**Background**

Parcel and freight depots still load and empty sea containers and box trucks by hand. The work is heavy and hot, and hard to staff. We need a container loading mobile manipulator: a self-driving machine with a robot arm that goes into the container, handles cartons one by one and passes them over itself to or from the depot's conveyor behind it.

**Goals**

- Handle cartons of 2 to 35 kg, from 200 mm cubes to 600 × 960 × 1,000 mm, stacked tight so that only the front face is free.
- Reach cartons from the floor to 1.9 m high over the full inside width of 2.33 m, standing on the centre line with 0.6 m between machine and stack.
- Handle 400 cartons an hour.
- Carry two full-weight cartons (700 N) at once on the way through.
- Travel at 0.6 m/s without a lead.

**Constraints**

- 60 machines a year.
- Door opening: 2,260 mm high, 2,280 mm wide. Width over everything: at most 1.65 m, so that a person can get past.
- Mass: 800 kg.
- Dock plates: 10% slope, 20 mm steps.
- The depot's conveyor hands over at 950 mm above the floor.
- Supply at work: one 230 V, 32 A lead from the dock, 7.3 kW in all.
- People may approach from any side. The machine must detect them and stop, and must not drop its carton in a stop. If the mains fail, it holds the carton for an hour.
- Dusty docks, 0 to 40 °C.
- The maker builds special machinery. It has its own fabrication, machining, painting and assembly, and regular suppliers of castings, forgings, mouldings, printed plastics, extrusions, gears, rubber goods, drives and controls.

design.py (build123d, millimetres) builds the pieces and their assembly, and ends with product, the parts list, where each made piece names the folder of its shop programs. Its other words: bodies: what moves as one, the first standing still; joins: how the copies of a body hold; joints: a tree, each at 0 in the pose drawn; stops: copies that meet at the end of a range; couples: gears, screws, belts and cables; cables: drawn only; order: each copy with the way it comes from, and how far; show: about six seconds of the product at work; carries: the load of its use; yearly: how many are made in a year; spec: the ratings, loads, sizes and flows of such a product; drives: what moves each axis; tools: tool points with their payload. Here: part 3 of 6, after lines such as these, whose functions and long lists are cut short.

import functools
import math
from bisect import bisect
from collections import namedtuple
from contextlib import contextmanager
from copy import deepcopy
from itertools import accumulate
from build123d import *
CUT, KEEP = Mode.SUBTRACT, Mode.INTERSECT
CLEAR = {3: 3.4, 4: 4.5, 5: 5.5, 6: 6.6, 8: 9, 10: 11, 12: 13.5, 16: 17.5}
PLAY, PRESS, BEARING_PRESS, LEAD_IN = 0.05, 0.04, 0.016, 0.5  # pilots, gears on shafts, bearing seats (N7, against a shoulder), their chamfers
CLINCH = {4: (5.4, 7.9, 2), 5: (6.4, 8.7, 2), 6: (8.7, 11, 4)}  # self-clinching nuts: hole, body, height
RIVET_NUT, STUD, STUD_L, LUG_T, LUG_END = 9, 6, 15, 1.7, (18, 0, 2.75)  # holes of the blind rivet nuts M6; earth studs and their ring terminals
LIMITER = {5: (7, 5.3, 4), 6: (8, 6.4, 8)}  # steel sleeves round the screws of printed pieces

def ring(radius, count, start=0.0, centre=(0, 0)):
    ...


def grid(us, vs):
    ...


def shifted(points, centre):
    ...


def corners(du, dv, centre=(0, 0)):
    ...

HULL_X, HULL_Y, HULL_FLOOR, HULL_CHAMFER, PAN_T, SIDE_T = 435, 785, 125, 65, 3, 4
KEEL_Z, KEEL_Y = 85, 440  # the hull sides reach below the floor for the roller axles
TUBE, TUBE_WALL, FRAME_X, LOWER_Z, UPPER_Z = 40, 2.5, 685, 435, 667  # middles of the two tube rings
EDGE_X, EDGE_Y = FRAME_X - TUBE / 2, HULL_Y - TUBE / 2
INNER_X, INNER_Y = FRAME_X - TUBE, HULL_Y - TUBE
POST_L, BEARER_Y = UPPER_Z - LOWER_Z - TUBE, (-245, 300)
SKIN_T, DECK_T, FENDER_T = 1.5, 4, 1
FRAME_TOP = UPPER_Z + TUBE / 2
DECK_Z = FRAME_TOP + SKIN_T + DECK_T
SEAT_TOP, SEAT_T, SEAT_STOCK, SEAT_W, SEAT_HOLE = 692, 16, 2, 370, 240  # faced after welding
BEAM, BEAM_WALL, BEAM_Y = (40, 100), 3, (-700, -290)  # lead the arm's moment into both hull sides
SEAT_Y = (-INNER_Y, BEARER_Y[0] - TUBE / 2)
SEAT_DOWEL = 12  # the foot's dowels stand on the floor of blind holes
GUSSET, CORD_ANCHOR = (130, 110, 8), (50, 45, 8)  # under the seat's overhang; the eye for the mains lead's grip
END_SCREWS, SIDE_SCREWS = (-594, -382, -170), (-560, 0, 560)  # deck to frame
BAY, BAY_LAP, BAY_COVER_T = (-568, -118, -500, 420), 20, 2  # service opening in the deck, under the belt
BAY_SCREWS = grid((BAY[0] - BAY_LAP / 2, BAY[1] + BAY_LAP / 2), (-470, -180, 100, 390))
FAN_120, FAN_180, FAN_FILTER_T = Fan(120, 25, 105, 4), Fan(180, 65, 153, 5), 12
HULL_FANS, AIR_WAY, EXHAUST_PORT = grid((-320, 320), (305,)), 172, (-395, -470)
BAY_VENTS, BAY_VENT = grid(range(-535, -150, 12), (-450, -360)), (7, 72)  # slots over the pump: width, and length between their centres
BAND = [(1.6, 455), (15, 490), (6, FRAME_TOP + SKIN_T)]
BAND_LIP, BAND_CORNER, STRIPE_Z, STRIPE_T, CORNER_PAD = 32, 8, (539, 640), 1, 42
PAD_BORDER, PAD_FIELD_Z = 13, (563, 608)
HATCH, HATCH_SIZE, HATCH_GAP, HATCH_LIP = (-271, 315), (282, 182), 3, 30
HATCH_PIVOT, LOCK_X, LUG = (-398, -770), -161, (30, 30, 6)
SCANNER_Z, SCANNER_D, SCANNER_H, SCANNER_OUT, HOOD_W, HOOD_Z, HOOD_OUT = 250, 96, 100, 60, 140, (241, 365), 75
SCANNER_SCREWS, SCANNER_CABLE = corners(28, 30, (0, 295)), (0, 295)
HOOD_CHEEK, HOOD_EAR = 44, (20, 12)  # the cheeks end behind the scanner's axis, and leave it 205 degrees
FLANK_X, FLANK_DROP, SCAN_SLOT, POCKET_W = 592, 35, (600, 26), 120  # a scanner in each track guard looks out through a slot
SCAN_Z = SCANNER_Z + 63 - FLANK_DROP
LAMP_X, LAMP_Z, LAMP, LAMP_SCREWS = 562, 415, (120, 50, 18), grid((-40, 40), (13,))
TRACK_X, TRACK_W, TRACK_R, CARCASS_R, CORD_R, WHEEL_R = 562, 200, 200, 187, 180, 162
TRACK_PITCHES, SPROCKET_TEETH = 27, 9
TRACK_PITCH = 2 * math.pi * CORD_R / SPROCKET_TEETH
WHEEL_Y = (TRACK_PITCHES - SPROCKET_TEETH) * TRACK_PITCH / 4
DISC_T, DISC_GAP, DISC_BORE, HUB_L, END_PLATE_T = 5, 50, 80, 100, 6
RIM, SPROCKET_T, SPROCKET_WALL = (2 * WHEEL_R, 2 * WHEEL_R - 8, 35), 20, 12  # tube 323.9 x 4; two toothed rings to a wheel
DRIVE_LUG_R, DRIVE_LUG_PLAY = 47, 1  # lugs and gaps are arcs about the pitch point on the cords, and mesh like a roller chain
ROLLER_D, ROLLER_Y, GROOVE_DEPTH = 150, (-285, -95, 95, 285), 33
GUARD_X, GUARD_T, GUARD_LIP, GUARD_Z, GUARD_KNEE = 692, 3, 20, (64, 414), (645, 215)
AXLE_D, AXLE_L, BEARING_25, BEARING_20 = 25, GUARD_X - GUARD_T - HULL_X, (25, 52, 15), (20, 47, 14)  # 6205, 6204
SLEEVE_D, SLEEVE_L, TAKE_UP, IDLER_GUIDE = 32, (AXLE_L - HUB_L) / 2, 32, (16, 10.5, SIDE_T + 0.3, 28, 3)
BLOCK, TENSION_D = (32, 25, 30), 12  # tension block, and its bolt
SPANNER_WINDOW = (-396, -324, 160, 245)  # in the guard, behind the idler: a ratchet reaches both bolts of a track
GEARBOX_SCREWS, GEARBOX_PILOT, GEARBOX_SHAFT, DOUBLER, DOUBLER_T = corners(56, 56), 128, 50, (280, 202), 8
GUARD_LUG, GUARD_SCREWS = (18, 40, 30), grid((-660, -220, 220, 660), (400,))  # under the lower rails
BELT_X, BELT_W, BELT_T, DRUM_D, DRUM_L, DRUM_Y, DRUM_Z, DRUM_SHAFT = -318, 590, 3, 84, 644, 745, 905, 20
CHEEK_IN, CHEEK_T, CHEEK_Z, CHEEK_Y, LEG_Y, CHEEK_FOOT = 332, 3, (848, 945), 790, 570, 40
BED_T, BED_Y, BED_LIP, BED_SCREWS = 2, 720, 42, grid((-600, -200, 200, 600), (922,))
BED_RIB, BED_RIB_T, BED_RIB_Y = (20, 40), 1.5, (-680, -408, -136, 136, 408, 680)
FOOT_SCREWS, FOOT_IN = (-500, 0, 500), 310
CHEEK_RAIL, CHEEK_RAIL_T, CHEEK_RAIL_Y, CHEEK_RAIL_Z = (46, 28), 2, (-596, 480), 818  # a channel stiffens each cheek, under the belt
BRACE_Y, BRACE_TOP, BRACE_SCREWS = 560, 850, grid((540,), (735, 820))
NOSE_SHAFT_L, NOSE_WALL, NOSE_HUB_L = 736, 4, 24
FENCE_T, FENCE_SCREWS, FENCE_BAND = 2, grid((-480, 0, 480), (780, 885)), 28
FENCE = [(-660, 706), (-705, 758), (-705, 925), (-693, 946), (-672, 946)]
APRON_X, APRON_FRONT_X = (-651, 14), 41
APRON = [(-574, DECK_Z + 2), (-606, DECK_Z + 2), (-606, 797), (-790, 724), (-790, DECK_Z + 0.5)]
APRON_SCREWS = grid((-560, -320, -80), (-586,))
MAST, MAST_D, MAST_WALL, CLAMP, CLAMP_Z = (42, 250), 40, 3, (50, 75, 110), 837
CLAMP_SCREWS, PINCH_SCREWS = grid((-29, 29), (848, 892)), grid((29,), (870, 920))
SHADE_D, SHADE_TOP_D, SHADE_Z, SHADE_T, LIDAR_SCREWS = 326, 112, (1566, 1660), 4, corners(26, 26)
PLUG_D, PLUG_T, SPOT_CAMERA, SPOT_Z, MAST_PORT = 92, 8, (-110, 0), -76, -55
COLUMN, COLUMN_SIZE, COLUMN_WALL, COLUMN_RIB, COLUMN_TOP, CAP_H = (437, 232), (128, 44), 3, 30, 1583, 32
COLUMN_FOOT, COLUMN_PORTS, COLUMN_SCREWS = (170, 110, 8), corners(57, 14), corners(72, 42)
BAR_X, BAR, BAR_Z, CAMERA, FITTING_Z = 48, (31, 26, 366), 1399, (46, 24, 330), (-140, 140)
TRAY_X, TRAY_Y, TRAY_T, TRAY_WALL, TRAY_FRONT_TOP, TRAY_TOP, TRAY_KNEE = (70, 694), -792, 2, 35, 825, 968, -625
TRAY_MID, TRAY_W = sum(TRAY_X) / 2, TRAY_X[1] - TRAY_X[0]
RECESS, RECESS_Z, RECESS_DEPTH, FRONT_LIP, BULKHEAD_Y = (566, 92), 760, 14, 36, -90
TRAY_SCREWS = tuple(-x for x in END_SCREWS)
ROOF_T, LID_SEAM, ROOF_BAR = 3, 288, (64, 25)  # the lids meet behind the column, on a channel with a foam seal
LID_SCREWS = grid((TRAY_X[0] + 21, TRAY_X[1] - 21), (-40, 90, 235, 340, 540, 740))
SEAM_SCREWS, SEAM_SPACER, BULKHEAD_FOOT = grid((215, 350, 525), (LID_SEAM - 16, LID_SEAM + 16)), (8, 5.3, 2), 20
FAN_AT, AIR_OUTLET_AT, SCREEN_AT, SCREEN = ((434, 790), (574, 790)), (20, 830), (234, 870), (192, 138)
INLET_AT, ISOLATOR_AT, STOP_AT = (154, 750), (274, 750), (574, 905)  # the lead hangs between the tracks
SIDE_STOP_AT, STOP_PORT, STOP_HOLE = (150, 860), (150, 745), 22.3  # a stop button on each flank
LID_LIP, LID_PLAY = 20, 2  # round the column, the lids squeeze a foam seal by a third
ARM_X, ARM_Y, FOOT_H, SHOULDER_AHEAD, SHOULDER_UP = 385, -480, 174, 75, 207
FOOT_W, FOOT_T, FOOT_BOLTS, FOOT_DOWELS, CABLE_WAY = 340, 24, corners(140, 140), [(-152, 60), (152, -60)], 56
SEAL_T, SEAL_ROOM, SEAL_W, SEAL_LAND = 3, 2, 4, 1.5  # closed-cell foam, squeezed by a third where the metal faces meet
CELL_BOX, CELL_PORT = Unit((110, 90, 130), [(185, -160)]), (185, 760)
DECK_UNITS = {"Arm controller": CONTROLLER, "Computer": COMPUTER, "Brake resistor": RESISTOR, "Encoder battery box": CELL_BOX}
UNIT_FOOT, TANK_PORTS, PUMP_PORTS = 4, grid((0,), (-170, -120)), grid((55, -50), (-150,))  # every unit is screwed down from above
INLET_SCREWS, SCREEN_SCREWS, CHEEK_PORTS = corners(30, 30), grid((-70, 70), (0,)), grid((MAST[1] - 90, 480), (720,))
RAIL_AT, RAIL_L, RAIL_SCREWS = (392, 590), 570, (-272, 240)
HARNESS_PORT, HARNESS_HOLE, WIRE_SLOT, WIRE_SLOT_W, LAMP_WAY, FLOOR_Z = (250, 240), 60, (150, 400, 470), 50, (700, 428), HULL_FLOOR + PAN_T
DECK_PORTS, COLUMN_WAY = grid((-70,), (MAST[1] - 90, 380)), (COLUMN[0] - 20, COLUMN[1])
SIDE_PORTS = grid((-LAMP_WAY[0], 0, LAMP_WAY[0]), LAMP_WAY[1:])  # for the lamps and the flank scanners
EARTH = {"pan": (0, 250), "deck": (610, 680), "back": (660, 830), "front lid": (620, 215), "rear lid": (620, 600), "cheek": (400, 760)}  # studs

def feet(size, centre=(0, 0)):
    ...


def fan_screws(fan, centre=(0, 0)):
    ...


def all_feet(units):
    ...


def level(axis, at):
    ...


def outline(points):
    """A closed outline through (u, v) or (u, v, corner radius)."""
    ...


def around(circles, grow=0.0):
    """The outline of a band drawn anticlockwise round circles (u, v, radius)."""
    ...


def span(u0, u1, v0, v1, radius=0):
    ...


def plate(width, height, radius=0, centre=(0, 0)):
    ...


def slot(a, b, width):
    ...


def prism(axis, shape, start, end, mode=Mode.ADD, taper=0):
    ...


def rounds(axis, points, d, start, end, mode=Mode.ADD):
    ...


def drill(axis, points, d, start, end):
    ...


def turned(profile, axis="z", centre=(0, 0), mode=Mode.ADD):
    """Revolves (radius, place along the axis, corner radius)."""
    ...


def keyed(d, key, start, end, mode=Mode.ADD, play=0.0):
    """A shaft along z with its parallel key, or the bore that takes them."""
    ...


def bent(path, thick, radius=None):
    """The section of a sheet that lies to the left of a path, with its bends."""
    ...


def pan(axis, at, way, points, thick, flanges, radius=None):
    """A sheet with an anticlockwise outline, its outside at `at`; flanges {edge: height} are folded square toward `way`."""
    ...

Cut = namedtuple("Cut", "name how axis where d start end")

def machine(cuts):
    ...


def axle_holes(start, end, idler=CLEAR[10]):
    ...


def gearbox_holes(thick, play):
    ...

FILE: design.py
def make_hull_side():
    knee, toe, shelf, top = HULL_FLOOR + HULL_CHAMFER, HULL_Y - HULL_CHAMFER, LOWER_Z - TUBE / 2, SEAT_TOP - SEAT_T
    rear = [(KEEL_Y - 40, KEEL_Z), (KEEL_Y, HULL_FLOOR), (toe, HULL_FLOOR), (HULL_Y, knee), (HULL_Y, shelf), (INNER_Y, shelf), (INNER_Y, top)]
    with BuildPart() as side:
        prism("x", rear + [(-y, z) for y, z in rear[::-1]], 0, SIDE_T)
        for y in BEARER_Y:
            prism("x", plate(TUBE + 0.4, TUBE, 0, (y, UPPER_Z + SKIN_T)), 0, SIDE_T, CUT)
        for window in ((-640, -350, 490, 600), (-200, 255, 475, 630), (345, 710, 475, 630)):
            prism("x", span(*window, 30), 0, SIDE_T, CUT)
        axle_holes(0, SIDE_T, IDLER_GUIDE[0] + 0.3)
        drill("x", SIDE_PORTS, 20, 0, SIDE_T)
        gearbox_holes(SIDE_T, 0.4)
    return side.part


def make_gearbox_doubler():
    with BuildPart() as doubler:
        prism("x", plate(*DOUBLER, 3, (WHEEL_Y, FLOOR_Z + DOUBLER[1] / 2)), 0, DOUBLER_T)
        gearbox_holes(DOUBLER_T, 1.5)
    return doubler.part


BEAM_L = 2 * (HULL_X - SIDE_T)


def make_seat_beam():
    with BuildPart() as beam:
        prism("x", plate(*BEAM, 2 * BEAM_WALL), -BEAM_L / 2, BEAM_L / 2)
        prism("x", plate(BEAM[0] - 2 * BEAM_WALL, BEAM[1] - 2 * BEAM_WALL, BEAM_WALL), -BEAM_L / 2, BEAM_L / 2, CUT)
    return beam.part


def frame_tube(length):
    prism("x", plate(TUBE, TUBE, 2 * TUBE_WALL), -length / 2, length / 2)
    prism("x", plate(TUBE - 2 * TUBE_WALL, TUBE - 2 * TUBE_WALL, TUBE_WALL), -length / 2, length / 2, CUT)


FASCIA_SCREWS = [p for x in (LAMP_X, -LAMP_X) for p in shifted(LAMP_SCREWS, (x, LAMP_Z - LOWER_Z))]
FASCIA_CUTS = [
    Cut("lamp screws", "drill", "y", FASCIA_SCREWS, CLEAR[5], -TUBE / 2, TUBE_WALL + 1 - TUBE / 2),
    Cut("driver ways", "drill", "y", FASCIA_SCREWS, 10, TUBE / 2, TUBE / 2 - TUBE_WALL - 1),
    Cut("lamp leads", "drill", "y", grid((LAMP_X, -LAMP_X), (LAMP_WAY[1] - LOWER_Z,)), 12, -TUBE / 2, TUBE / 2 + 3)]


def rivet_nut_holes(places):
    return [Cut("rivet nuts of the deck screws", "drill", "z", grid(places, (0,)), RIVET_NUT, TUBE / 2, TUBE / 2 - TUBE_WALL - 1)]


def make_fascia_tube():
    with BuildPart() as tube:
        frame_tube(2 * FRAME_X)
        machine(FASCIA_CUTS)
    return tube.part


def make_lower_rail():
    with BuildPart() as tube:
        frame_tube(2 * INNER_Y)
    return tube.part


def make_upper_end_tube():
    with BuildPart() as tube:
        frame_tube(2 * FRAME_X)
        machine(rivet_nut_holes(END_SCREWS + TRAY_SCREWS))
    return tube.part


def make_upper_rail():
    with BuildPart() as tube:
        frame_tube(2 * INNER_Y)
        machine(rivet_nut_holes(SIDE_SCREWS))
    return tube.part


def make_deck_bearer():
    with BuildPart() as tube:
        frame_tube(2 * INNER_X)
    return tube.part


def make_frame_post():
    with BuildPart() as tube:
        frame_tube(POST_L)
    return tube.part


def make_fender():
    with BuildPart() as fender:
        prism("z", span(0, INNER_X + 14 - HULL_X, -INNER_Y, INNER_Y), 0, FENDER_T)
    return fender.part


SEAT = span(-SEAT_W / 2, SEAT_W / 2, SEAT_Y[0] - ARM_Y, SEAT_Y[1] - ARM_Y)
SEAT_CUTS = [
    Cut("jig holes", "drill", "z", grid((-120, 120), (-220, 198)), CLEAR[6], SEAT_STOCK, -SEAT_T),
    Cut("seat face", "face", "z", plate(SEAT_W, FOOT_W + 12), None, SEAT_STOCK, 0),
    Cut("foot bolts", "tap", "z", FOOT_BOLTS, 16, 0, -SEAT_T),
    Cut("dowel holes", "blind ream", "z", FOOT_DOWELS, 10, 0, -SEAT_DOWEL)]


def seat_blank():
    with BuildPart() as blank:
        prism("z", SEAT, -SEAT_T, SEAT_STOCK)
        drill("z", [(0, 0)], SEAT_HOLE, -SEAT_T, SEAT_STOCK)
    return blank.part


def make_arm_seat():
    with BuildPart() as seat:
        add(seat_blank())
        machine(SEAT_CUTS)
    return seat.part


def make_seat_gusset():
    reach, deep, thick = GUSSET
    with BuildPart() as gusset:
        prism("y", [(0, 0), (0, -deep), (15, -deep), (reach, -15), (reach, 0)], -thick / 2, thick / 2)
    return gusset.part


def make_cord_anchor():
    width, reach, thick = CORD_ANCHOR
    with BuildPart() as eye:
        prism("z", [(-width / 2, 0), (width / 2, 0), (width / 2, reach, 20), (-width / 2, reach, 20)], -thick / 2, thick / 2)
        drill("z", [(0, reach - 22)], 20, -thick / 2, thick / 2)
    return eye.part


DECK_SCREWS = grid(END_SCREWS, (-EDGE_Y, EDGE_Y)) + grid((-EDGE_X, EDGE_X), SIDE_SCREWS)
CHEEK_FEET = grid((BELT_X - FOOT_IN, BELT_X + FOOT_IN), FOOT_SCREWS)
RAIL_FEET = shifted(grid(RAIL_SCREWS, (0,)), RAIL_AT)
DECK_NUTS = CHEEK_FEET + APRON_SCREWS + shifted(COLUMN_SCREWS, COLUMN) + all_feet(DECK_UNITS)


def wire_slot(grow=0):
    return slot(WIRE_SLOT[::2], WIRE_SLOT[1:], WIRE_SLOT_W + 2 * grow)


def make_edge_trim():
    with BuildPart() as trim:
        prism("z", wire_slot(2.5) - wire_slot(-2), -DECK_T - 1.5, 1.5)
        prism("z", wire_slot(3) - wire_slot(), -DECK_T, 0, CUT)
    return trim.part


def make_deck():
    with BuildPart() as deck:
        prism("z", plate(2 * FRAME_X + 8, 2 * HULL_Y + 8, 12), -DECK_T, 0)
        prism("z", span(ARM_X - SEAT_W / 2 - 2, ARM_X + SEAT_W / 2 + 2, SEAT_Y[0] - 2, SEAT_Y[1] + 2, 2), -DECK_T, 0, CUT)
        prism("z", span(*BAY, 40), -DECK_T, 0, CUT)
        drill("z", DECK_SCREWS + grid(TRAY_SCREWS, (-EDGE_Y, EDGE_Y)), CLEAR[6], -DECK_T, 0)
        drill("z", DECK_NUTS, CLINCH[6][0], -DECK_T, 0)
        drill("z", RAIL_FEET + BAY_SCREWS, CLINCH[5][0], -DECK_T, 0)
        drill("z", [EARTH["deck"]], STUD, -DECK_T, 0)
        drill("z", [HARNESS_PORT], HARNESS_HOLE, -DECK_T, 0)
        drill("z", DECK_PORTS + [COLUMN_WAY], 20, -DECK_T, 0)
        prism("z", wire_slot(), -DECK_T, 0, CUT)
        drill("z", shifted(COLUMN_PORTS, COLUMN), 13, -DECK_T, 0)
    return deck.part


def make_bay_cover():
    left, right, front, back = BAY
    with BuildPart() as cover:
        prism("z", span(left - BAY_LAP, right + BAY_LAP, front - BAY_LAP, back + BAY_LAP, 12), 0, BAY_COVER_T)
        drill("z", BAY_SCREWS, CLEAR[5], 0, BAY_COVER_T)
        with BuildSketch() as vents:
            with Locations(*BAY_VENTS):
                SlotCenterToCenter(BAY_VENT[1], BAY_VENT[0], rotation=90)
        extrude(vents.sketch, BAY_COVER_T, mode=CUT)
    return cover.part


# Bumper band
def band_path(face, stretch=1.0):
    return [(face + out * stretch, z) for out, z in BAND]


def bumper_panel(half, screws):
    """One side of the band, its face toward +y; the frame's edge lies on y = 0."""
    end = [(half + out - BAND_CORNER, z) for out, z in BAND]
    prism("x", bent(band_path(0) + [(-BAND_LIP, BAND[-1][1])], SKIN_T), -half - 20, half + 20)
    prism("y", [(end[0][0] - 2, end[0][1] - 5), *end[1:], (end[-1][0], 700), (-end[-1][0], 700), *[(-x, z) for x, z in end[:0:-1]],
                (2 - end[0][0], end[0][1] - 5)], -50, 50, KEEP)
    for way in (1, -1):
        prism("z", [(way * (half - 8), 2), (way * (half - 12 - BAND_LIP), -2 - BAND_LIP), (way * (half + 20), -2 - BAND_LIP), (way * (half + 20), 2)],
              FRAME_TOP - 1, 700, CUT)
    drill("z", grid(screws, (-TUBE / 2,)), RIVET_NUT + 2, FRAME_TOP, FRAME_TOP + SKIN_T)


def make_end_bumper():
    with BuildPart() as panel:
        bumper_panel(FRAME_X, END_SCREWS + TRAY_SCREWS)
    return panel.part


def make_side_bumper():
    with BuildPart() as panel:
        bumper_panel(HULL_Y, SIDE_SCREWS)
    return panel.part


def make_bumper_corner():
    """The chamfer of a corner, its face toward +y; the frame's corner lies on the z axis."""
    path = band_path(-BAND_CORNER / math.sqrt(2), math.sqrt(2))
    half = (BAND_CORNER - SKIN_T) / math.sqrt(2) - 0.1
    with BuildPart() as strip:
        prism("x", bent([((2 * path[0][0] + path[1][0]) / 3, (2 * path[0][1] + path[1][1]) / 3), path[1], (path[2][0], path[2][1] - 3)], SKIN_T),
              -half, half)
    return strip.part


BAND_SLOPE = math.degrees(math.atan2(BAND[1][0] - BAND[2][0], BAND[2][1] - BAND[1][1]))


def band_out(z):
    return BAND[1][0] - (z - BAND[1][1]) * math.tan(math.radians(BAND_SLOPE))


def make_stripe(half):
    with BuildPart() as stripe:
        prism("y", plate(2 * (half + band_out(STRIPE_Z[0]) - CORNER_PAD - 1), STRIPE_Z[1] - STRIPE_Z[0]), 0, STRIPE_T)
    return stripe.part


def make_end_stripe():
    return make_stripe(FRAME_X)


def make_side_stripe():
    return make_stripe(HULL_Y)


def make_corner_pad():
    """A pad round the corner at +x, +y of the frame, which lies on the z axis: a raised border, and a sunken field."""
    def section(z, thick):
        out, end = band_out(z), band_out(STRIPE_Z[0]) - CORNER_PAD
        inside = [(out, end), (out, out - BAND_CORNER), (out - BAND_CORNER, out), (end, out)]
        outside = [(end, out + thick), (out - BAND_CORNER + thick / 2, out + thick), (out + thick, out - BAND_CORNER + thick / 2), (out + thick, end)]
        return level("z", z) * outline(inside + outside).outer_wire()
    edge = band_out(STRIPE_Z[0]) - CORNER_PAD + PAD_BORDER
    with BuildPart() as field:
        prism("z", span(edge, edge + CORNER_PAD, edge, edge + CORNER_PAD), *PAD_FIELD_Z)
        add(Solid.make_loft([section(z, 2) for z in STRIPE_Z], ruled=True), mode=CUT)
    with BuildPart() as pad:
        add(Solid.make_loft([section(z, 5) for z in STRIPE_Z], ruled=True))
        add(field.part, mode=CUT)
    return pad.part


# Hatch, scanners and lamps
LOCK_D, LOCK_FLAT = 16, 13.5  # cam lock 16 x 16


def lock_section(play):
    return Face(Wire.make_circle((LOCK_D + play) / 2)) & outline(plate(30, LOCK_FLAT + play))

def make_hatch():
    with BuildPart() as hatch:
        pan("y", -HULL_Y, 1, [p[:2] for p in plate(*HATCH_SIZE, 0, HATCH)], PAN_T, {0: HATCH_LIP, 2: HATCH_LIP})
        prism("y", Pos(LOCK_X, HATCH[1]) * lock_section(0.2), -HULL_Y, PAN_T - HULL_Y, CUT)
        drill("z", [HATCH_PIVOT], 6.2, 0, 500)
    return hatch.part


def make_hatch_lug():
    with BuildPart() as hinge_lug:
        prism("z", span(SIDE_T - HULL_X - HATCH_PIVOT[0], LUG[0] / 2, PAN_T - HULL_Y - HATCH_PIVOT[1], LUG[1] / 2), 0, LUG[2])
        drill("z", [(0, 0)], 5, 0, LUG[2])
    return hinge_lug.part


def make_hatch_stop():
    with BuildPart() as stop:
        prism("y", plate(*LUG[:2], 2), 0, PAN_T)
    return stop.part


def make_hatch_pivot():  # shoulder screw 6 x 4, M5
    with BuildPart() as screw:
        turned([(0, -9.5), (2.5, -9.5), (2.5, -4), (3, -4), (3, 0), (5, 0), (5, 4.5, 0.5), (0, 4.5)])
        prism("z", ring(1.73, 6), 2, 4.5, CUT)
    return screw.part


def make_lock_barrel():
    with BuildPart() as barrel:
        prism("z", lock_section(0), -16, 0)
        turned([(0, 0), (11, 0), (10, 2), (0, 2)])
        drill("z", [(0, 0)], 11.1, -16, 2)
        drill("z", [(0, 0)], 12.1, 0.45, 2)
    return barrel.part


def make_lock_nut():
    with BuildPart() as nut:
        prism("z", ring(11, 6), -PAN_T - 2.5, -PAN_T)
        drill("z", [(0, 0)], LOCK_D, -PAN_T - 2.5, -PAN_T)
    return nut.part


def make_lock_plug():
    with BuildPart() as plug:
        turned([(0, 2), (6, 2), (6, 0.5), (5.5, 0.5), (5.5, -16.2), (0, -16.2)])
        prism("z", plate(1.6, 6.5), -8, 2, CUT)
    return plug.part


def make_lock_cam():
    with BuildPart() as cam:
        prism("y", bent([(-6.5, -18.2), (20, -18.2), (20, -PAN_T - 2), (44, -PAN_T - 2)], 2, 1), -6.5, 6.5)
        prism("z", ring(4, 6), -21.5, -18.2)
    return cam.part


def make_scanner_hood():
    with BuildPart() as hood:
        pan("y", 0, -1, [p[:2] for p in span(-HOOD_W / 2, HOOD_W / 2, *HOOD_Z)], PAN_T, {1: HOOD_OUT, 2: HOOD_OUT, 3: HOOD_OUT})
        low, top = HOOD_Z
        for way in (1, -1):
            prism("x", [(-20, low - 1), (-HOOD_OUT - 1, low - 1), (-HOOD_OUT - 1, top - 16), (-HOOD_CHEEK, top - 34)], way * (HOOD_W / 2 - PAN_T - 1),
                  way * HOOD_W / 2, CUT)
            prism("x", [(-2 * PAN_T, top - 10), (-2 * PAN_T, top + HOOD_EAR[1], 3), (-2 * PAN_T - HOOD_EAR[0] / 2, top + HOOD_EAR[1], 3),
                        (-2 * PAN_T - HOOD_EAR[0], top - 10)], way * (HOOD_W / 2 - PAN_T), way * HOOD_W / 2)
        drill("y", SCANNER_SCREWS, CLEAR[5], -PAN_T, 0)
        drill("y", [SCANNER_CABLE], 20, -PAN_T, 0)
    return hood.part


def make_scanner_pocket():  # carries a flank scanner inside its track guard, and roofs it
    reach = GUARD_X - GUARD_T - FLANK_X
    with BuildPart() as pocket:
        pan("y", 0, -1, [p[:2] for p in span(-POCKET_W / 2, POCKET_W / 2, SCANNER_Z - 8, SCANNER_Z + SCANNER_H + 8)], PAN_T, {0: reach, 2: reach})
        drill("y", SCANNER_SCREWS, CLEAR[5], -PAN_T, 0)
        drill("y", [SCANNER_CABLE], 20, -PAN_T, 0)
    return pocket.part


def make_scanner():
    radius, low, top = SCANNER_D / 2, SCANNER_Z, SCANNER_Z + SCANNER_H
    with BuildPart() as scanner:
        turned([(0, low), (radius, low, 3), (radius, low + 48, 2), (radius - 9, low + 49), (radius - 4, low + 78), (radius, low + 79, 1),
                (radius, top, 5), (0, top)], "z", (0, -SCANNER_OUT))
        prism("y", span(-38, 38, low + 4, top - 8, 4), -PAN_T, -PAN_T - 22)
        drill("y", SCANNER_SCREWS, 5, -PAN_T, -PAN_T - 12)
    return scanner.part


def make_lamp_housing():
    with BuildPart() as lamp:
        prism("y", plate(*LAMP[:2], 10), 0, -LAMP[2])
        fillet(lamp.faces().sort_by(Axis.Y)[0].edges(), 3)
        prism("y", slot((-34, 0), (34, 0), 32), -LAMP[2], 4 - LAMP[2], CUT)
        drill("y", LAMP_SCREWS, 5, 0, -12)
    return lamp.part


def make_lamp_lens():
    with BuildPart() as lens:
        prism("y", slot((-34, 0), (34, 0), 32), 4 - LAMP[2], -2 - LAMP[2])
        fillet(lens.faces().sort_by(Axis.Y)[0].edges(), 2)
    return lens.part


# Running gear
def tread_section(radius, shoulder, inner):
    """Across the track: (height above the wheels' axes, place across it), crowned toward both edges."""
    half = TRACK_W / 2
    return [(inner, -half), (shoulder, -half), (radius, -0.62 * half), (radius, 0.62 * half), (shoulder, half), (inner, half)]


TREAD_LUG = [(-8, 46), (-34, 48), (-98, -2), (-98, -34), (-82, -48), (-8, 10)]  # across, along
TREAD_SLIT = [(-36, 30), (-72, -14), (-67, -18), (-25, 24)]
TREAD_STUD = [(-9, -22), (-22, -20), (-52, -52), (-32, -60), (-9, -48)]
TREAD_EDGE = [(-98, -56), (-98, -90), (-72, -72), (-84, -58)]
TREAD_PIT = Pos(-88, -72) * Face(Wire.make_circle(4))


def tread_blocks(envelope):
    """The blocks of half a pitch, standing on +z, each about its own middle: (place along the track, solid)."""
    blocks = []
    for shape, middle in ((outline(TREAD_LUG) - outline(TREAD_SLIT), 0), (outline(TREAD_STUD), -40), (outline(TREAD_EDGE) - TREAD_PIT, -72)):
        with BuildPart() as block:
            prism("z", Pos(0, -middle) * shape, WHEEL_R - 4, TRACK_R + 2)
            add(envelope, mode=KEEP)
        blocks.append((middle, block.part))
    return blocks


def on_track(s):
    """The place at the length s along the cords, counted rearward from the front of the upper run, and whether it lies on a wheel."""
    half, s = TRACK_PITCHES * TRACK_PITCH / 2, s % (TRACK_PITCHES * TRACK_PITCH)
    run = s % half
    wrapped = math.degrees(max(run - 2 * WHEEL_Y, 0) / CORD_R)
    return Rot(180 * (s >= half), 0, 0) * Pos(0, min(run, 2 * WHEEL_Y) - WHEEL_Y, 0) * Rot(-wrapped, 0, 0), wrapped > 0


def make_track():
    def envelopes(section):
        with BuildPart() as straight:
            prism("y", [(p[1], p[0], *p[2:]) for p in section], -WHEEL_Y, WHEEL_Y)
        with BuildPart() as wrapped:
            turned(section, "x")
        return straight.part, wrapped.part
    run, wrap = envelopes(tread_section(CARCASS_R, CARCASS_R - 9, WHEEL_R))
    tiles = [tread_blocks(envelope) for envelope in envelopes(tread_section(TRACK_R, TRACK_R - 9, WHEEL_R + 10))]
    with BuildPart() as drive_lug:
        rounds("x", [(0, CORD_R)], 2 * DRIVE_LUG_R, -DISC_GAP / 2 + 4, DISC_GAP / 2 - 4)
        prism("x", span(-DRIVE_LUG_R, DRIVE_LUG_R, 0, WHEEL_R + 4), -DISC_GAP, DISC_GAP, KEEP)
    half_wrap = Pos(0, WHEEL_Y, 0) * split(wrap, Plane.XZ, Keep.BOTTOM)
    with BuildPart() as track:
        add([run, Rot(180, 0, 0) * run, half_wrap, Rot(180, 0, 0) * half_wrap])
        lugs = [on_track(k * TRACK_PITCH)[0] * deepcopy(drive_lug.part) for k in range(TRACK_PITCHES)]
        for k in range(2 * TRACK_PITCHES):
            for kind in range(3):
                place, wrapped = on_track(k * TRACK_PITCH / 2 + tiles[0][kind][0] * CORD_R / TRACK_R + 40)
                block = tiles[wrapped][kind][1]
                lugs.append(place * (block.mirror(Plane.YZ) if k % 2 else deepcopy(block)))
        add(lugs)
    return track.part


def make_wheel_disc():
    with BuildPart() as disc:
        rounds("z", [(0, 0)], RIM[1] - 0.4, 0, DISC_T)
        drill("z", [(0, 0)], DISC_BORE + 0.2, 0, DISC_T)
        drill("z", ring(108, SPROCKET_TEETH), 54, 0, DISC_T)
    return disc.part


def make_wheel_rim():
    return make_sleeve(*RIM)


def toothed_outline(inset, tip):
    with BuildSketch() as toothed:
        Circle(WHEEL_R - inset)
        with PolarLocations(CORD_R, SPROCKET_TEETH, 90):
            Circle(DRIVE_LUG_R + DRIVE_LUG_PLAY + inset, mode=CUT)
        fillet(toothed.vertices().filter_by(lambda v: abs(v.Y) > 1e-6), tip)
    return toothed.sketch


def make_sprocket():  # a ring of hollow teeth, welded to a disc
    with BuildPart() as sprocket:
        extrude(toothed_outline(0, 5), SPROCKET_T)
        extrude(toothed_outline(SPROCKET_WALL, 4), SPROCKET_T, mode=CUT)
    return sprocket.part


def both_ends(half):
    """A turned profile from its half above z = 0."""
    return half + [(r, -z) for r, z in half[::-1]]


def bearing_seat(bearing, end):
    return [(bearing[1] / 2 + 0.5, end), ((bearing[1] - BEARING_PRESS) / 2, end - 0.5), ((bearing[1] - BEARING_PRESS) / 2, end - bearing[2]),
            (bearing[1] / 2 - 3, end - bearing[2])]


HUB_OUTSIDE = [(DISC_BORE / 2 + 5, DISC_GAP / 2), (DISC_BORE / 2, DISC_GAP / 2), (DISC_BORE / 2, HUB_L / 2 - 1), (DISC_BORE / 2 - 1, HUB_L / 2)]
SPROCKET_HUB = both_ends(HUB_OUTSIDE + [(GEARBOX_SHAFT / 2 + 1, HUB_L / 2), (GEARBOX_SHAFT / 2 + 0.02, HUB_L / 2 - 1)])
IDLER_HUB = both_ends(HUB_OUTSIDE + bearing_seat(BEARING_25, HUB_L / 2))
ROLLER = both_ends([(ROLLER_D / 2 - GROOVE_DEPTH, DISC_GAP / 2), (ROLLER_D / 2, DISC_GAP / 2), (ROLLER_D / 2, HUB_L / 2 - 2),
                    (ROLLER_D / 2 - 2, HUB_L / 2)] + bearing_seat(BEARING_25, HUB_L / 2))
AXLE = both_ends([(0, AXLE_L / 2), (AXLE_D / 2 - 0.5, AXLE_L / 2), (AXLE_D / 2, AXLE_L / 2 - 0.5), (AXLE_D / 2, HUB_L / 2 - BEARING_25[2]),
                  (15, HUB_L / 2 - BEARING_25[2])])
AXLE_CUTS = [Cut("end screw", "blind tap", "z", [(0, 0)], 10, way * AXLE_L / 2, way * (AXLE_L / 2 - 24)) for way in (1, -1)]
SPROCKET_KEY = 14


def make_sprocket_hub():
    with BuildPart() as hub:
        turned(SPROCKET_HUB)
        keyed(GEARBOX_SHAFT, SPROCKET_KEY, -HUB_L / 2, HUB_L / 2, CUT, PLAY)
    return hub.part


def make_hub_end_plate():
    with BuildPart() as end_plate:
        rounds("z", [(0, 0)], 68, 0, END_PLATE_T)
        drill("z", [(0, 0)], CLEAR[12], 0, END_PLATE_T)
    return end_plate.part


def make_idler_hub():
    with BuildPart() as hub:
        turned(IDLER_HUB)
    return hub.part


def make_road_roller():
    with BuildPart() as roller:
        turned(ROLLER)
    return roller.part


def make_axle():
    with BuildPart() as axle:
        turned(AXLE)
        machine(AXLE_CUTS)
    return axle.part


def make_sleeve(outside, inside, length):
    with BuildPart() as sleeve:
        rounds("z", [(0, 0)], outside, 0, length)
        drill("z", [(0, 0)], inside, 0, length)
    return sleeve.part


AXLE_SLEEVE, TENSION_CUTS = (SLEEVE_D, AXLE_D + 1, SLEEVE_L), [Cut("tension bolt", "tap", "z", [(0, 0)], TENSION_D, BLOCK[1] / 2, -BLOCK[1] / 2)]


def make_axle_sleeve():
    return make_sleeve(*AXLE_SLEEVE)


GUIDE = [(IDLER_GUIDE[0] / 2 - 0.3, IDLER_GUIDE[2]), (IDLER_GUIDE[0] / 2, IDLER_GUIDE[2] - 0.3), (IDLER_GUIDE[0] / 2, 0), (IDLER_GUIDE[3] / 2, 0),
         (IDLER_GUIDE[3] / 2, -IDLER_GUIDE[4]), (IDLER_GUIDE[1] / 2, -IDLER_GUIDE[4]), (IDLER_GUIDE[1] / 2, IDLER_GUIDE[2])]


def make_idler_guide():  # longer than the hull is thick: the axle's inner end slides with its screw tight
    with BuildPart() as bush:
        turned(GUIDE)
    return bush.part


def make_tension_block():
    with BuildPart() as block:
        prism("z", plate(BLOCK[0], BLOCK[2]), -BLOCK[1] / 2, BLOCK[1] / 2)
        machine(TENSION_CUTS)
    return block.part


GUARD_LUG_CUTS = [Cut("guard screw", "tap", "x", [(0, 0)], 10, GUARD_LUG[0] / 2, -GUARD_LUG[0] / 2)]


def make_guard_lug():
    with BuildPart() as block:
        prism("x", plate(*GUARD_LUG[1:]), -GUARD_LUG[0] / 2, GUARD_LUG[0] / 2)
        machine(GUARD_LUG_CUTS)
    return block.part


def make_right_track_guard():
    (low, top), (toe, knee) = GUARD_Z, GUARD_KNEE
    with BuildPart() as guard:
        pan("x", GUARD_X, -1, [(-HULL_Y, top), (-HULL_Y, knee), (-toe, low), (toe, low), (HULL_Y, knee), (HULL_Y, top)], GUARD_T,
            dict.fromkeys(range(5), GUARD_LIP))
        axle_holes(GUARD_X - GUARD_T, GUARD_X)
        drill("x", GUARD_SCREWS, CLEAR[10], GUARD_X - GUARD_T, GUARD_X)
        prism("x", span(*SPANNER_WINDOW, 10), GUARD_X - GUARD_T, GUARD_X, CUT)
        prism("x", plate(SCANNER_D + 4, SCANNER_H + 4, 4, (0, SCANNER_Z + SCANNER_H / 2 - FLANK_DROP)), GUARD_X - GUARD_T, GUARD_X, CUT)
        prism("x", plate(*SCAN_SLOT, 8, (0, SCAN_Z)), GUARD_X - GUARD_T, GUARD_X, CUT)
    return guard.part


def make_left_track_guard():
    with BuildPart() as guard:
        add(make_right_track_guard().mirror(Plane.YZ))
    return guard.part


GEARBOX_SHOULDER = TRACK_X - HUB_L / 2 - HULL_X  # from the flange's face


def make_travel_gearmotor():
    with BuildPart() as unit:
        prism("z", plate(140, 140, 16), 0, 20)
        turned([(0, -390), (42, -390, 5), (44, -365), (56, -365), (56, -320), (62, -320), (62, -170), (GEARBOX_PILOT / 2, -170),
                (GEARBOX_PILOT / 2, 20), (45, 26), (45, 60), (0, 60)])
        drill("z", GEARBOX_SCREWS, 10, 0, 20)
        drill("z", [(0, 0)], 62 + PLAY, -60, 60)
    return unit.part


def make_travel_output():
    end = GEARBOX_SHOULDER + HUB_L - 1
    with BuildPart() as shaft:
        rounds("z", [(0, 0)], 62, -59.9, GEARBOX_SHOULDER)
        keyed(GEARBOX_SHAFT, SPROCKET_KEY, GEARBOX_SHOULDER, end)
        drill("z", [(0, 0)], 12, end - 28, end)
    return shaft.part


# Conveyor, about its own middle plane
def cheek(way):
    low, top = CHEEK_Z
    side = [(LEG_Y, DECK_Z), (LEG_Y, DECK_Z + 12), (LEG_Y + 30, DECK_Z + 12), (LEG_Y + 30, low), (CHEEK_Y, low), (CHEEK_Y, top)]
    inner, outer = way * CHEEK_IN, way * (CHEEK_IN + CHEEK_T)
    pan("x", outer, -way, [(-y, z) for y, z in side[::-1]] + side, CHEEK_T, {5: CHEEK_FOOT})
    prism("x", slot((-DRUM_Y - 8, DRUM_Z), (-DRUM_Y + 10, DRUM_Z), DRUM_SHAFT + 0.3), inner, outer, CUT)
    prism("x", Pos(DRUM_Y, DRUM_Z) * drum_shaft_section(0.3), inner, outer, CUT)
    drill("x", BED_SCREWS + BRACE_SCREWS, CLEAR[5], inner, outer)
    drill("z", grid((way * FOOT_IN,), FOOT_SCREWS), CLEAR[6], DECK_Z, DECK_Z + CHEEK_T)


def drum_shaft_section(play):
    return Face(Wire.make_circle((DRUM_SHAFT + play) / 2)) & outline(plate(30, 14 + play))


def make_left_cheek():
    with BuildPart() as left:
        cheek(-1)
        drill("x", FENCE_SCREWS, CLINCH[6][0], -CHEEK_IN, -CHEEK_IN - CHEEK_T)
        drill("x", [STOP_PORT], 20, -CHEEK_IN, -CHEEK_IN - CHEEK_T)
    return left.part


def make_right_cheek():
    with BuildPart() as right:
        cheek(1)
        drill("x", shifted(CLAMP_SCREWS, (MAST[1], 0)), CLEAR[6], CHEEK_IN, CHEEK_IN + CHEEK_T)
        drill("x", CHEEK_PORTS, 20, CHEEK_IN, CHEEK_IN + CHEEK_T)  # cables of the mast and the drum motor
        drill("x", [EARTH["cheek"]], STUD, CHEEK_IN, CHEEK_IN + CHEEK_T)
    return right.part


def make_cheek_rail():
    high, wide = CHEEK_RAIL
    with BuildPart() as rail:
        pan("x", 0, -1, [p[:2] for p in span(*CHEEK_RAIL_Y, -high / 2, high / 2)], CHEEK_RAIL_T, {0: wide, 2: wide})
        for y in FOOT_SCREWS[:2]:  # ways for the cheek's foot screws and their driver
            prism("z", slot((FOOT_IN - CHEEK_IN, y), (-2 * wide, y), 16), -high / 2, high / 2, CUT)
    return rail.part


BED_TOP = DRUM_Z + DRUM_D / 2 - 0.2


def make_bed_rib():
    half = CHEEK_IN - 2 * BED_T - 0.5
    with BuildPart() as rib:
        pan("y", 0, -1, [p[:2] for p in span(-half, half, -BED_RIB[1], 0)], BED_RIB_T, {2: BED_RIB[0]})
    return rib.part


def make_slider_bed():
    with BuildPart() as bed:
        pan("z", BED_TOP, -1, [p[:2] for p in plate(2 * CHEEK_IN, 2 * BED_Y)], BED_T, {1: BED_LIP, 3: BED_LIP})
        drill("x", BED_SCREWS, CLINCH[5][0], -CHEEK_IN, CHEEK_IN)
        drill("z", grid((-FOOT_IN, FOOT_IN), FOOT_SCREWS), 14, BED_TOP - BED_T, BED_TOP)  # access to the cheeks' screws
    return bed.part


def make_conveyor_brace():
    with BuildPart() as brace:
        pan("y", BRACE_Y, -1, [p[:2] for p in span(-CHEEK_IN, CHEEK_IN, DECK_Z + 8, BRACE_TOP)], BED_T, {1: 36, 3: 36})
        drill("x", BRACE_SCREWS, CLINCH[5][0], -CHEEK_IN, CHEEK_IN)
    return brace.part


def make_conveyor_belt():
    wheels = [(-DRUM_Y, 0, DRUM_D / 2), (DRUM_Y, 0, DRUM_D / 2)]
    with BuildPart() as belt:
        prism("x", around(wheels, BELT_T) - around(wheels), -BELT_W / 2, BELT_W / 2)
    return belt.part


NOSE_BORE, NOSE_JOURNAL = DRUM_D - 2 * NOSE_WALL, DRUM_L / 2 - BEARING_20[2]
NOSE_HUB = [(NOSE_BORE / 2 - 0.5, -NOSE_HUB_L), (NOSE_BORE / 2 - PLAY, 0.5 - NOSE_HUB_L), (NOSE_BORE / 2 - PLAY, -4), (DRUM_D / 2, -4),
            (DRUM_D / 2, -0.5), (DRUM_D / 2 - 0.5, 0),
            *bearing_seat(BEARING_20, 0), (BEARING_20[1] / 2 - 3, -NOSE_HUB_L)]
NOSE_SHAFT = both_ends([(0, NOSE_SHAFT_L / 2), (DRUM_SHAFT / 2 - 1, NOSE_SHAFT_L / 2), (DRUM_SHAFT / 2, NOSE_SHAFT_L / 2 - 1),
                        (DRUM_SHAFT / 2, NOSE_JOURNAL), (12.5, NOSE_JOURNAL)])
NOSE_TUBE, NOSE_SPACER = (DRUM_D, NOSE_BORE, DRUM_L - 8), (27, DRUM_SHAFT + 1, CHEEK_IN - DRUM_L / 2)


def make_nose_roller():
    return make_sleeve(*NOSE_TUBE)


def make_nose_hub():
    with BuildPart() as hub:
        turned(NOSE_HUB)
    return hub.part


def make_nose_shaft():
    with BuildPart() as shaft:
        turned(NOSE_SHAFT)
    return shaft.part


def make_nose_spacer():
    return make_sleeve(*NOSE_SPACER)


def make_drum_motor_shell():
    with BuildPart() as shell:
        turned(both_ends([(DRUM_D / 2, DRUM_L / 2), (12.5 + PLAY, DRUM_L / 2), (12.5 + PLAY, DRUM_L / 2 - 24), (DRUM_D / 2 - 4, DRUM_L / 2 - 24)]))
    return shell.part


def make_drum_motor_stator():
    with BuildPart() as stator:
        turned(both_ends([(0, CHEEK_IN), (12.5, CHEEK_IN), (12.5, DRUM_L / 2 - 24.1), (36, DRUM_L / 2 - 24.1)]))
        prism("z", drum_shaft_section(0), -CHEEK_IN - 16, CHEEK_IN + 16)
    return stator.part


def make_side_fence():
    with BuildPart() as fence:
        prism("y", bent(FENCE[::-1], FENCE_T, 3), -CHEEK_Y + FENCE_T, CHEEK_Y - FENCE_T)
        drill("x", FENCE_SCREWS, CLEAR[6], FENCE[1][0], FENCE[1][0] + FENCE_T)
        drill("x", [SIDE_STOP_AT], STOP_HOLE, FENCE[1][0], FENCE[1][0] + FENCE_T)
    return fence.part


def make_fence_cap():
    (toe_x, toe_z), (wall, knee_z), (_, shoulder_z), (top_x, top_z), _ = FENCE
    with BuildPart() as cap:
        prism("y", [(toe_x, toe_z), (toe_x + 4, toe_z + 14), (wall + FENCE_BAND, knee_z), (wall + FENCE_BAND, top_z), (top_x, top_z, 5),
                    (wall, shoulder_z, 5), (wall, knee_z, 5)], 0, FENCE_T)
    return cap.part


FENCE_SPACER = (16, 10, BELT_X - CHEEK_IN - CHEEK_T - FENCE[1][0] - FENCE_T)


def make_fence_spacer():
    return make_sleeve(*FENCE_SPACER)


def make_apron():
    _, (leg, _), (_, ridge), (front, knee), _ = APRON
    slope = Plane((0, front, knee), (1, 0, 0), (0, knee - ridge, leg - front))
    run = math.hypot(leg - front, ridge - knee)
    with BuildPart() as apron:
        prism("x", bent(APRON, TRAY_T, 4), APRON_X[0], APRON_FRONT_X)
        extrude(slope * outline([(APRON_FRONT_X, 12), (APRON_X[1], run - 14), (APRON_X[1], run + 60), (60, run + 60), (60, 12)]), 140, both=True,
                mode=CUT)
        prism("z", span(APRON_X[1], 60, leg - 8, -500), DECK_Z - 1, 800, CUT)
        drill("z", APRON_SCREWS, CLEAR[6], DECK_Z, DECK_Z + TRAY_T)
    return apron.part


# Mast
CLAMP_CUTS = [
    Cut("mast bore", "bore", "z", [(0, 0)], MAST_D + 0.1, CLAMP[2], 10),
    Cut("cable way", "drill", "z", [(0, 0)], 20, 10, 0),
    Cut("pinch screws", "tap", "x", shifted(PINCH_SCREWS, (0, -CLAMP_Z)), 6, -1, -CLAMP[0] / 2),
    Cut("pinch screw ways", "drill", "x", shifted(PINCH_SCREWS, (0, -CLAMP_Z)), CLEAR[6], CLAMP[0] / 2, 1),
    Cut("pinch screw seats", "flat drill", "x", shifted(PINCH_SCREWS, (0, -CLAMP_Z)), 11, CLAMP[0] / 2, 14),
    Cut("cheek screws", "blind tap", "x", shifted(CLAMP_SCREWS, (0, -CLAMP_Z)), 6, -CLAMP[0] / 2, 16 - CLAMP[0] / 2),
    Cut("slit", "pocket", "y", slot((0, -6), (0, CLAMP[2] + 6), 4.2), None, CLAMP[1] / 2, MAST_D / 2 - 1)]


def make_mast_clamp():
    with BuildPart() as clamp:
        prism("z", plate(*CLAMP[:2]), 0, CLAMP[2])
        machine(CLAMP_CUTS)
    return clamp.part


MAST_Z = (CLAMP_Z + 10, SHADE_Z[1] - SHADE_T - PLUG_T)
MAST_TUBE = (MAST_D, MAST_D - 2 * MAST_WALL, MAST_Z[1] - MAST_Z[0])


MAST_CUTS = [Cut("camera's cable", "drill", "x", [(0, SHADE_Z[1] + MAST_PORT - MAST_Z[0])], 10, -MAST_D / 2, -MAST_D / 4)]


def make_mast():
    with BuildPart() as mast:
        add(make_sleeve(*MAST_TUBE))
        machine(MAST_CUTS)
    return mast.part


def make_mast_flange():
    with BuildPart() as flange:
        rounds("z", [(0, 0)], PLUG_D, 0, PLUG_T)
        drill("z", [(0, 0)], 26, 0, PLUG_T)
        drill("z", LIDAR_SCREWS, CLEAR[5], 0, PLUG_T)
    return flange.part


HOOD_CUTS = [
    Cut("cable way", "drill", "z", [(0, 0)], 25, 0, -SHADE_T),
    Cut("lidar screws", "drill", "z", LIDAR_SCREWS, CLEAR[5], 0, -SHADE_T),
    Cut("camera stud", "blind tap", "z", [SPOT_CAMERA], 6, SPOT_Z, SPOT_Z + 10)]


def hood_body(wall):
    rim, top, high = SHADE_D / 2, SHADE_TOP_D / 2, SHADE_Z[1] - SHADE_Z[0]
    edge = [(rim - wall, -high)] if wall else [(rim, 3 - high, 2), (rim, -high)]
    with BuildPart() as body:
        turned([(0, -wall), (top - wall / 2, -wall, 6 - wall), (top + 24 - 0.9 * wall, -0.3 * high - 0.6 * wall, 90), *edge, (0, -high)])
    return body.part


def hood_casting():
    with BuildPart() as hood:
        rounds("z", [SPOT_CAMERA], 16, -30, SPOT_Z)  # boss of the belt camera
        add(hood_body(SHADE_T / 2), mode=KEEP)
        add(hood_body(0) - hood_body(SHADE_T))
    return hood.part


def make_mast_hood():
    with BuildPart() as hood:
        add(hood_casting())
        machine(HOOD_CUTS)
    return hood.part


def make_belt_camera():
    with BuildPart() as camera:
        turned([(0, 9), (3, 9), (3, 0), (15, 0), (15, -22, 3), (8, -24), (7, -34, 2), (0, -34)])
    return camera.part


def make_mast_lidar():
    with BuildPart() as lidar:
        prism("z", plate(104, 104, 24), 0, 4)
        prism("z", plate(92, 92, 16), 4, 20)
        prism("z", plate(100, 100, 18), 20, 34)
        prism("z", plate(92, 92, 20), 34, 48)
        turned([(0, 48), (32, 48), (32, 54), (37, 56), (39, 78), (39, 87, 4), (0, 87)])
        drill("z", LIDAR_SCREWS, 5, 0, 12)
    return lidar.part


# Camera column
COLUMN_H = COLUMN_TOP - DECK_Z - COLUMN_FOOT[2]
FITTINGS = grid((-BAR_X, 0, BAR_X), FITTING_Z)
COLUMN_CUTS = [
    Cut("foot screws", "blind tap", "z", COLUMN_PORTS, 6, 0, 16),
    Cut("cap screws", "blind tap", "z", COLUMN_PORTS, 6, COLUMN_H, COLUMN_H - 16),
    Cut("fitting screws", "drill", "y", shifted(FITTINGS, (0, COLUMN_H - COLUMN_TOP + BAR_Z)), CLEAR[4], -COLUMN_SIZE[1] / 2, -10),
    Cut("driver ways", "drill", "y", shifted(FITTINGS, (0, COLUMN_H - COLUMN_TOP + BAR_Z)), 7.5, COLUMN_SIZE[1] / 2, 10),
    Cut("cable ways", "drill", "y", grid((-BAR_X + 6, 0, BAR_X - 6), (COLUMN_H - COLUMN_TOP + BAR_Z - 100,)), 12.5, -COLUMN_SIZE[1] / 2, -10)]


def column_section():
    """The outside and the hollow of the extrusion."""
    half, deep, wall = COLUMN_SIZE[0] / 2, COLUMN_SIZE[1] / 2, COLUMN_WALL
    outside = [(half, deep), (half, -deep), (31, -deep), (31, -deep - COLUMN_RIB), (26, -deep - COLUMN_RIB), (26, -deep)]
    hollow = [(52, deep - wall), (52, 9), (half - wall, 9), (half - wall, -9), (52, -9), (52, wall - deep)]
    return [side + [(-u, v) for u, v in side[::-1]] for side in (outside, hollow)]


def make_column():
    outside, hollow = column_section()
    with BuildPart() as column:
        prism("z", outside, 0, COLUMN_H)
        prism("z", hollow, 0, COLUMN_H, CUT)
        machine(COLUMN_CUTS)
    return column.part


def make_column_foot():
    with BuildPart() as foot:
        prism("z", plate(*COLUMN_FOOT[:2], 8), 0, COLUMN_FOOT[2])
        prism("z", plate(80, 34, 10), 0, COLUMN_FOOT[2], CUT)
        drill("z", COLUMN_PORTS + COLUMN_SCREWS, CLEAR[6], 0, COLUMN_FOOT[2])
    return foot.part


def make_column_cap():
    half, deep = COLUMN_SIZE[0] / 2, COLUMN_SIZE[1] / 2
    with BuildPart() as cap:
        prism("y", span(-half, half, 0, CAP_H - 3, 2), -deep - BAR[1], deep)
        prism("y", span(-31, 31, 0, CAP_H, 2), -deep - COLUMN_RIB, deep)
        prism("y", span(-22, 22, -1, CAP_H - 14, 2), -deep - COLUMN_RIB, -deep, CUT)
        drill("z", COLUMN_PORTS, LIMITER[6][0] + 0.2, 0, CAP_H)
        drill("z", COLUMN_PORTS, 10.6, LIMITER[6][2], CAP_H)
    return cap.part


def make_light_bar():
    with BuildPart() as bar:
        prism("z", [(-BAR[0] / 2, 0), (-BAR[0] / 2, -BAR[1], 8), (BAR[0] / 2, -BAR[1], 8), (BAR[0] / 2, 0)], -BAR[2] / 2, BAR[2] / 2)
        drill("y", grid((0,), FITTING_Z), 4, 0, -10)
    return bar.part


def make_depth_camera():
    with BuildPart() as camera:
        prism("y", plate(CAMERA[0], CAMERA[2], 6), 0, -CAMERA[1])
        for low, high in ((-145, -35), (40, 90), (100, 155)):  # projector and lens windows
            prism("y", span(-14, 14, low, high, 4), -CAMERA[1], 2 - CAMERA[1], CUT)
        drill("y", grid((0,), FITTING_Z), 4, 0, -10)
    return camera.part


# Arm tray and control cabinet
def tray_wall():
    side = [(TRAY_Y, DECK_Z), (HULL_Y, DECK_Z), (HULL_Y, TRAY_TOP), (TRAY_KNEE, TRAY_TOP), (TRAY_Y + FRONT_LIP, TRAY_FRONT_TOP),
            (TRAY_Y, TRAY_FRONT_TOP)]
    with BuildPart() as wall:
        pan("x", TRAY_W / 2, -1, side, TRAY_T, {2: TRAY_WALL, 3: TRAY_WALL}, 5)
        drill("z", [(x - TRAY_MID, y) for x, y in LID_SCREWS if x > TRAY_MID], CLINCH[5][0], TRAY_TOP - TRAY_T, TRAY_TOP)
    return wall.part


def make_right_tray_wall():
    with BuildPart() as wall:
        add(tray_wall())
        drill("x", [SIDE_STOP_AT], STOP_HOLE, TRAY_W / 2 - TRAY_T, TRAY_W / 2)
        drill("x", [AIR_OUTLET_AT], AIR_WAY, TRAY_W / 2 - TRAY_T, TRAY_W / 2)  # beside the arm's controller
        drill("x", fan_screws(FAN_180, AIR_OUTLET_AT), CLINCH[5][0], TRAY_W / 2 - TRAY_T, TRAY_W / 2)
    return wall.part


def make_left_tray_wall():
    with BuildPart() as wall:
        add(tray_wall().mirror(Plane.YZ))
    return wall.part


def make_tray_liner():
    front = TRAY_Y + FRONT_LIP + 1
    with BuildPart() as liner:
        prism("x", [(front, DECK_Z + 4), (BULKHEAD_Y, DECK_Z + 4), (BULKHEAD_Y, TRAY_TOP), (TRAY_KNEE, TRAY_TOP), (front, TRAY_FRONT_TOP + 1)],
              -TRAY_T / 2, TRAY_T / 2)
    return liner.part


def tray_panel(half, top):
    return [p[:2] for p in span(-half, half, DECK_Z, top)]


TRAY_FEET, CABINET_HALF = [x - TRAY_MID for x in TRAY_SCREWS], TRAY_W / 2 - TRAY_T


def make_tray_front():
    with BuildPart() as front:
        pan("y", TRAY_Y, 1, tray_panel(TRAY_W / 2 - TRAY_T, TRAY_FRONT_TOP), TRAY_T, {0: FRONT_LIP, 2: 20}, 3)
        prism("y", plate(*RECESS, 0, (0, RECESS_Z)), TRAY_Y, TRAY_Y + TRAY_T, CUT)
        drill("z", grid(TRAY_FEET, (-EDGE_Y,)), CLEAR[6], DECK_Z, DECK_Z + TRAY_T)
    return front.part


def make_tray_panel():
    """The recess in the tray's front: a floor with four sides folded to 45 degrees, toward -y."""
    setback, run = 2 * math.tan(math.radians(22.5)), RECESS_DEPTH - TRAY_T
    floor = (RECESS[0] - 2 * run - 2 * setback, RECESS[1] - 2 * run - 2 * setback)
    with BuildPart() as panel:
        prism("y", plate(*floor), 0, TRAY_T)
        for out, length, width in (((1, 0, 0), *floor), ((-1, 0, 0), *floor), ((0, 0, 1), *floor[::-1]), ((0, 0, -1), *floor[::-1])):
            out, up = Vector(out), Vector(0, 1, 0)
            across, slant = out.cross(up), (out - up).normalized()
            section = outline(bent([(0, 0), (setback, 0), (setback + setback * math.sqrt(0.5), -setback * math.sqrt(0.5))], TRAY_T))
            extrude(Plane(out * length / 2, out, across) * section, width / 2, across, both=True)
            side = Plane(out * (length / 2 + setback), slant, slant.cross(across))
            reach = run * math.sqrt(2)
            extrude(side * outline([(setback, -width / 2), (reach, -width / 2 - run), (reach, width / 2 + run), (setback, width / 2)]), TRAY_T,
                    (out + up).normalized())
    return panel.part


def make_bulkhead():
    with BuildPart() as bulkhead:
        pan("y", BULKHEAD_Y, 1, [p[:2] for p in span(-CABINET_HALF, CABINET_HALF, DECK_Z + SEAL_ROOM, TRAY_TOP - 8)], TRAY_T, {0: BULKHEAD_FOOT})
        drill("y", shifted([CELL_PORT], (-TRAY_MID, 0)), 12, BULKHEAD_Y, BULKHEAD_Y + TRAY_T)
    return bulkhead.part


def make_bulkhead_seal():  # between its foot and the deck
    with BuildPart() as seal:
        prism("z", span(-CABINET_HALF, CABINET_HALF, BULKHEAD_Y + 2 * TRAY_T, BULKHEAD_Y + BULKHEAD_FOOT), 0, SEAL_T)
    return seal.part


def make_roof_bar():  # welded under the walls' top flanges
    top = TRAY_TOP - TRAY_T
    with BuildPart() as bar:
        pan("z", top, -1, [p[:2] for p in plate(2 * CABINET_HALF - 11, ROOF_BAR[0], 0, (0, LID_SEAM))], TRAY_T, {0: ROOF_BAR[1], 2: ROOF_BAR[1]})
        drill("z", shifted(SEAM_SCREWS, (-TRAY_MID, 0)), CLINCH[5][0], top - TRAY_T, top)
    return bar.part


def make_roof_seal():  # under the lids' seam; spacers round the screws leave it two thirds of its height
    with BuildPart() as seal:
        prism("z", plate(TRAY_W - 2 * TRAY_WALL, ROOF_BAR[0] - 4 * TRAY_T, 0, (0, LID_SEAM)), 0, SEAL_T)
        drill("z", shifted(SEAM_SCREWS, (-TRAY_MID, 0)), SEAM_SPACER[0] + 0.4, 0, SEAL_T)
    return seal.part


def make_cabinet_back():
    local = lambda points: shifted(points, (-TRAY_MID, 0))
    inside = HULL_Y - TRAY_T
    with BuildPart() as back:
        pan("y", HULL_Y, -1, tray_panel(TRAY_W / 2 - TRAY_T, TRAY_TOP - 8), TRAY_T, {0: FRONT_LIP}, 3)
        drill("z", grid(TRAY_FEET, (EDGE_Y,)), CLEAR[6], DECK_Z, DECK_Z + TRAY_T)
        for fan in local(FAN_AT):
            drill("y", fan_screws(FAN_120, fan), CLEAR[4], inside, HULL_Y)
            for z in range(-48, 49, 12):
                half = math.sqrt(57 ** 2 - z ** 2) - 4
                prism("y", slot((fan[0] - half, fan[1] + z), (fan[0] + half, fan[1] + z), 7), inside, HULL_Y, CUT)
        prism("y", plate(*SCREEN, 1, local([SCREEN_AT])[0]), inside, HULL_Y, CUT)
        drill("y", local([ISOLATOR_AT, STOP_AT]), STOP_HOLE, inside, HULL_Y)
        drill("y", local([INLET_AT]), 50, inside, HULL_Y)
        drill("y", local([EARTH["back"]]), STUD, inside, HULL_Y)
        drill("y", shifted(INLET_SCREWS, local([INLET_AT])[0]), CLINCH[4][0], inside, HULL_Y)
    return back.part


LID_HALF, ROOF_Z, NOTCH_W = TRAY_W / 2 - 7, TRAY_TOP + ROOF_T, COLUMN_SIZE[0] + 2 * LID_PLAY

def lid_holes(name, way):
    drill("z", [(x - TRAY_MID, y) for x, y in LID_SCREWS + SEAM_SCREWS if (y - LID_SEAM) * way > 0], CLEAR[5], TRAY_TOP, ROOF_Z)
    drill("z", shifted([EARTH[name]], (-TRAY_MID, 0)), STUD, TRAY_TOP, ROOF_Z)


def make_rear_lid():  # its tongue closes the front lid's notch, behind the column
    left, right = (COLUMN[0] - TRAY_MID + way * (NOTCH_W / 2 - 0.5) for way in (-1, 1))
    with BuildPart() as lid:
        pan("z", ROOF_Z, -1, [p[:2] for p in span(-LID_HALF, LID_HALF, LID_SEAM, HULL_Y + 2 * ROOF_T + 0.5)], ROOF_T, {2: LID_LIP})
        prism("z", span(left, right, COLUMN[1] + COLUMN_SIZE[1] / 2 + LID_PLAY, LID_SEAM), TRAY_TOP, ROOF_Z)
        lid_holes("rear lid", 1)
    return lid.part


def round_column(gap):
    return Face(outline(column_section()[0]).outer_wire().offset_2d(gap))


def make_front_lid():
    half = TRAY_W / 2 - TRAY_WALL - TRAY_T - 1
    side = [(half, BULKHEAD_Y - ROOF_T - 1), (half, BULKHEAD_Y + 8), (LID_HALF, BULKHEAD_Y + 8), (LID_HALF, LID_SEAM - 0.5)]
    with BuildPart() as lid:
        pan("z", ROOF_Z, -1, side + [(-x, y) for x, y in side[::-1]], ROOF_T, {7: 30})
        notch = round_column(LID_PLAY) + outline(span(-NOTCH_W / 2, NOTCH_W / 2, 0, LID_SEAM - COLUMN[1]))
        prism("z", Pos(COLUMN[0] - TRAY_MID, COLUMN[1]) * notch, TRAY_TOP, ROOF_Z, CUT)
        lid_holes("front lid", -1)
    return lid.part


def make_column_seal():  # closes the lids round the column
    with BuildPart() as seal:
        prism("z", round_column(SEAL_T), 0, SEAL_T)
        prism("z", column_section()[0], 0, SEAL_T, CUT)
    return seal.part


# Bought electrical units
def unit_feet(unit):
    """Each corner is cut back to a foot, for a screw from above."""
    width, length, high = unit.size
    for corner in corners(width / 2, length / 2):
        prism("z", plate(52, 52, 8, corner), UNIT_FOOT, high, CUT)
    drill("z", feet(unit.size), CLEAR[6], 0, UNIT_FOOT)


def make_unit(unit, fins=0):
    """A cased unit with a shrouded terminal strip on its lid."""
    width, length, high = unit.size
    half = min(0.35 * width, width / 2 - 26.5)
    with BuildPart() as case:
        prism("z", plate(width, length, 6), 0, high - 12)
        prism("z", span(-half, half, length / 2 - 26, length / 2 - 8, 2), high - 12, high)
        for k in range(fins):
            prism("z", plate(3, length - 60, 0, (2 * half * ((k + 0.5) / fins - 0.5), -10)), high - 12, high - 2)
        unit_feet(unit)
    return case.part
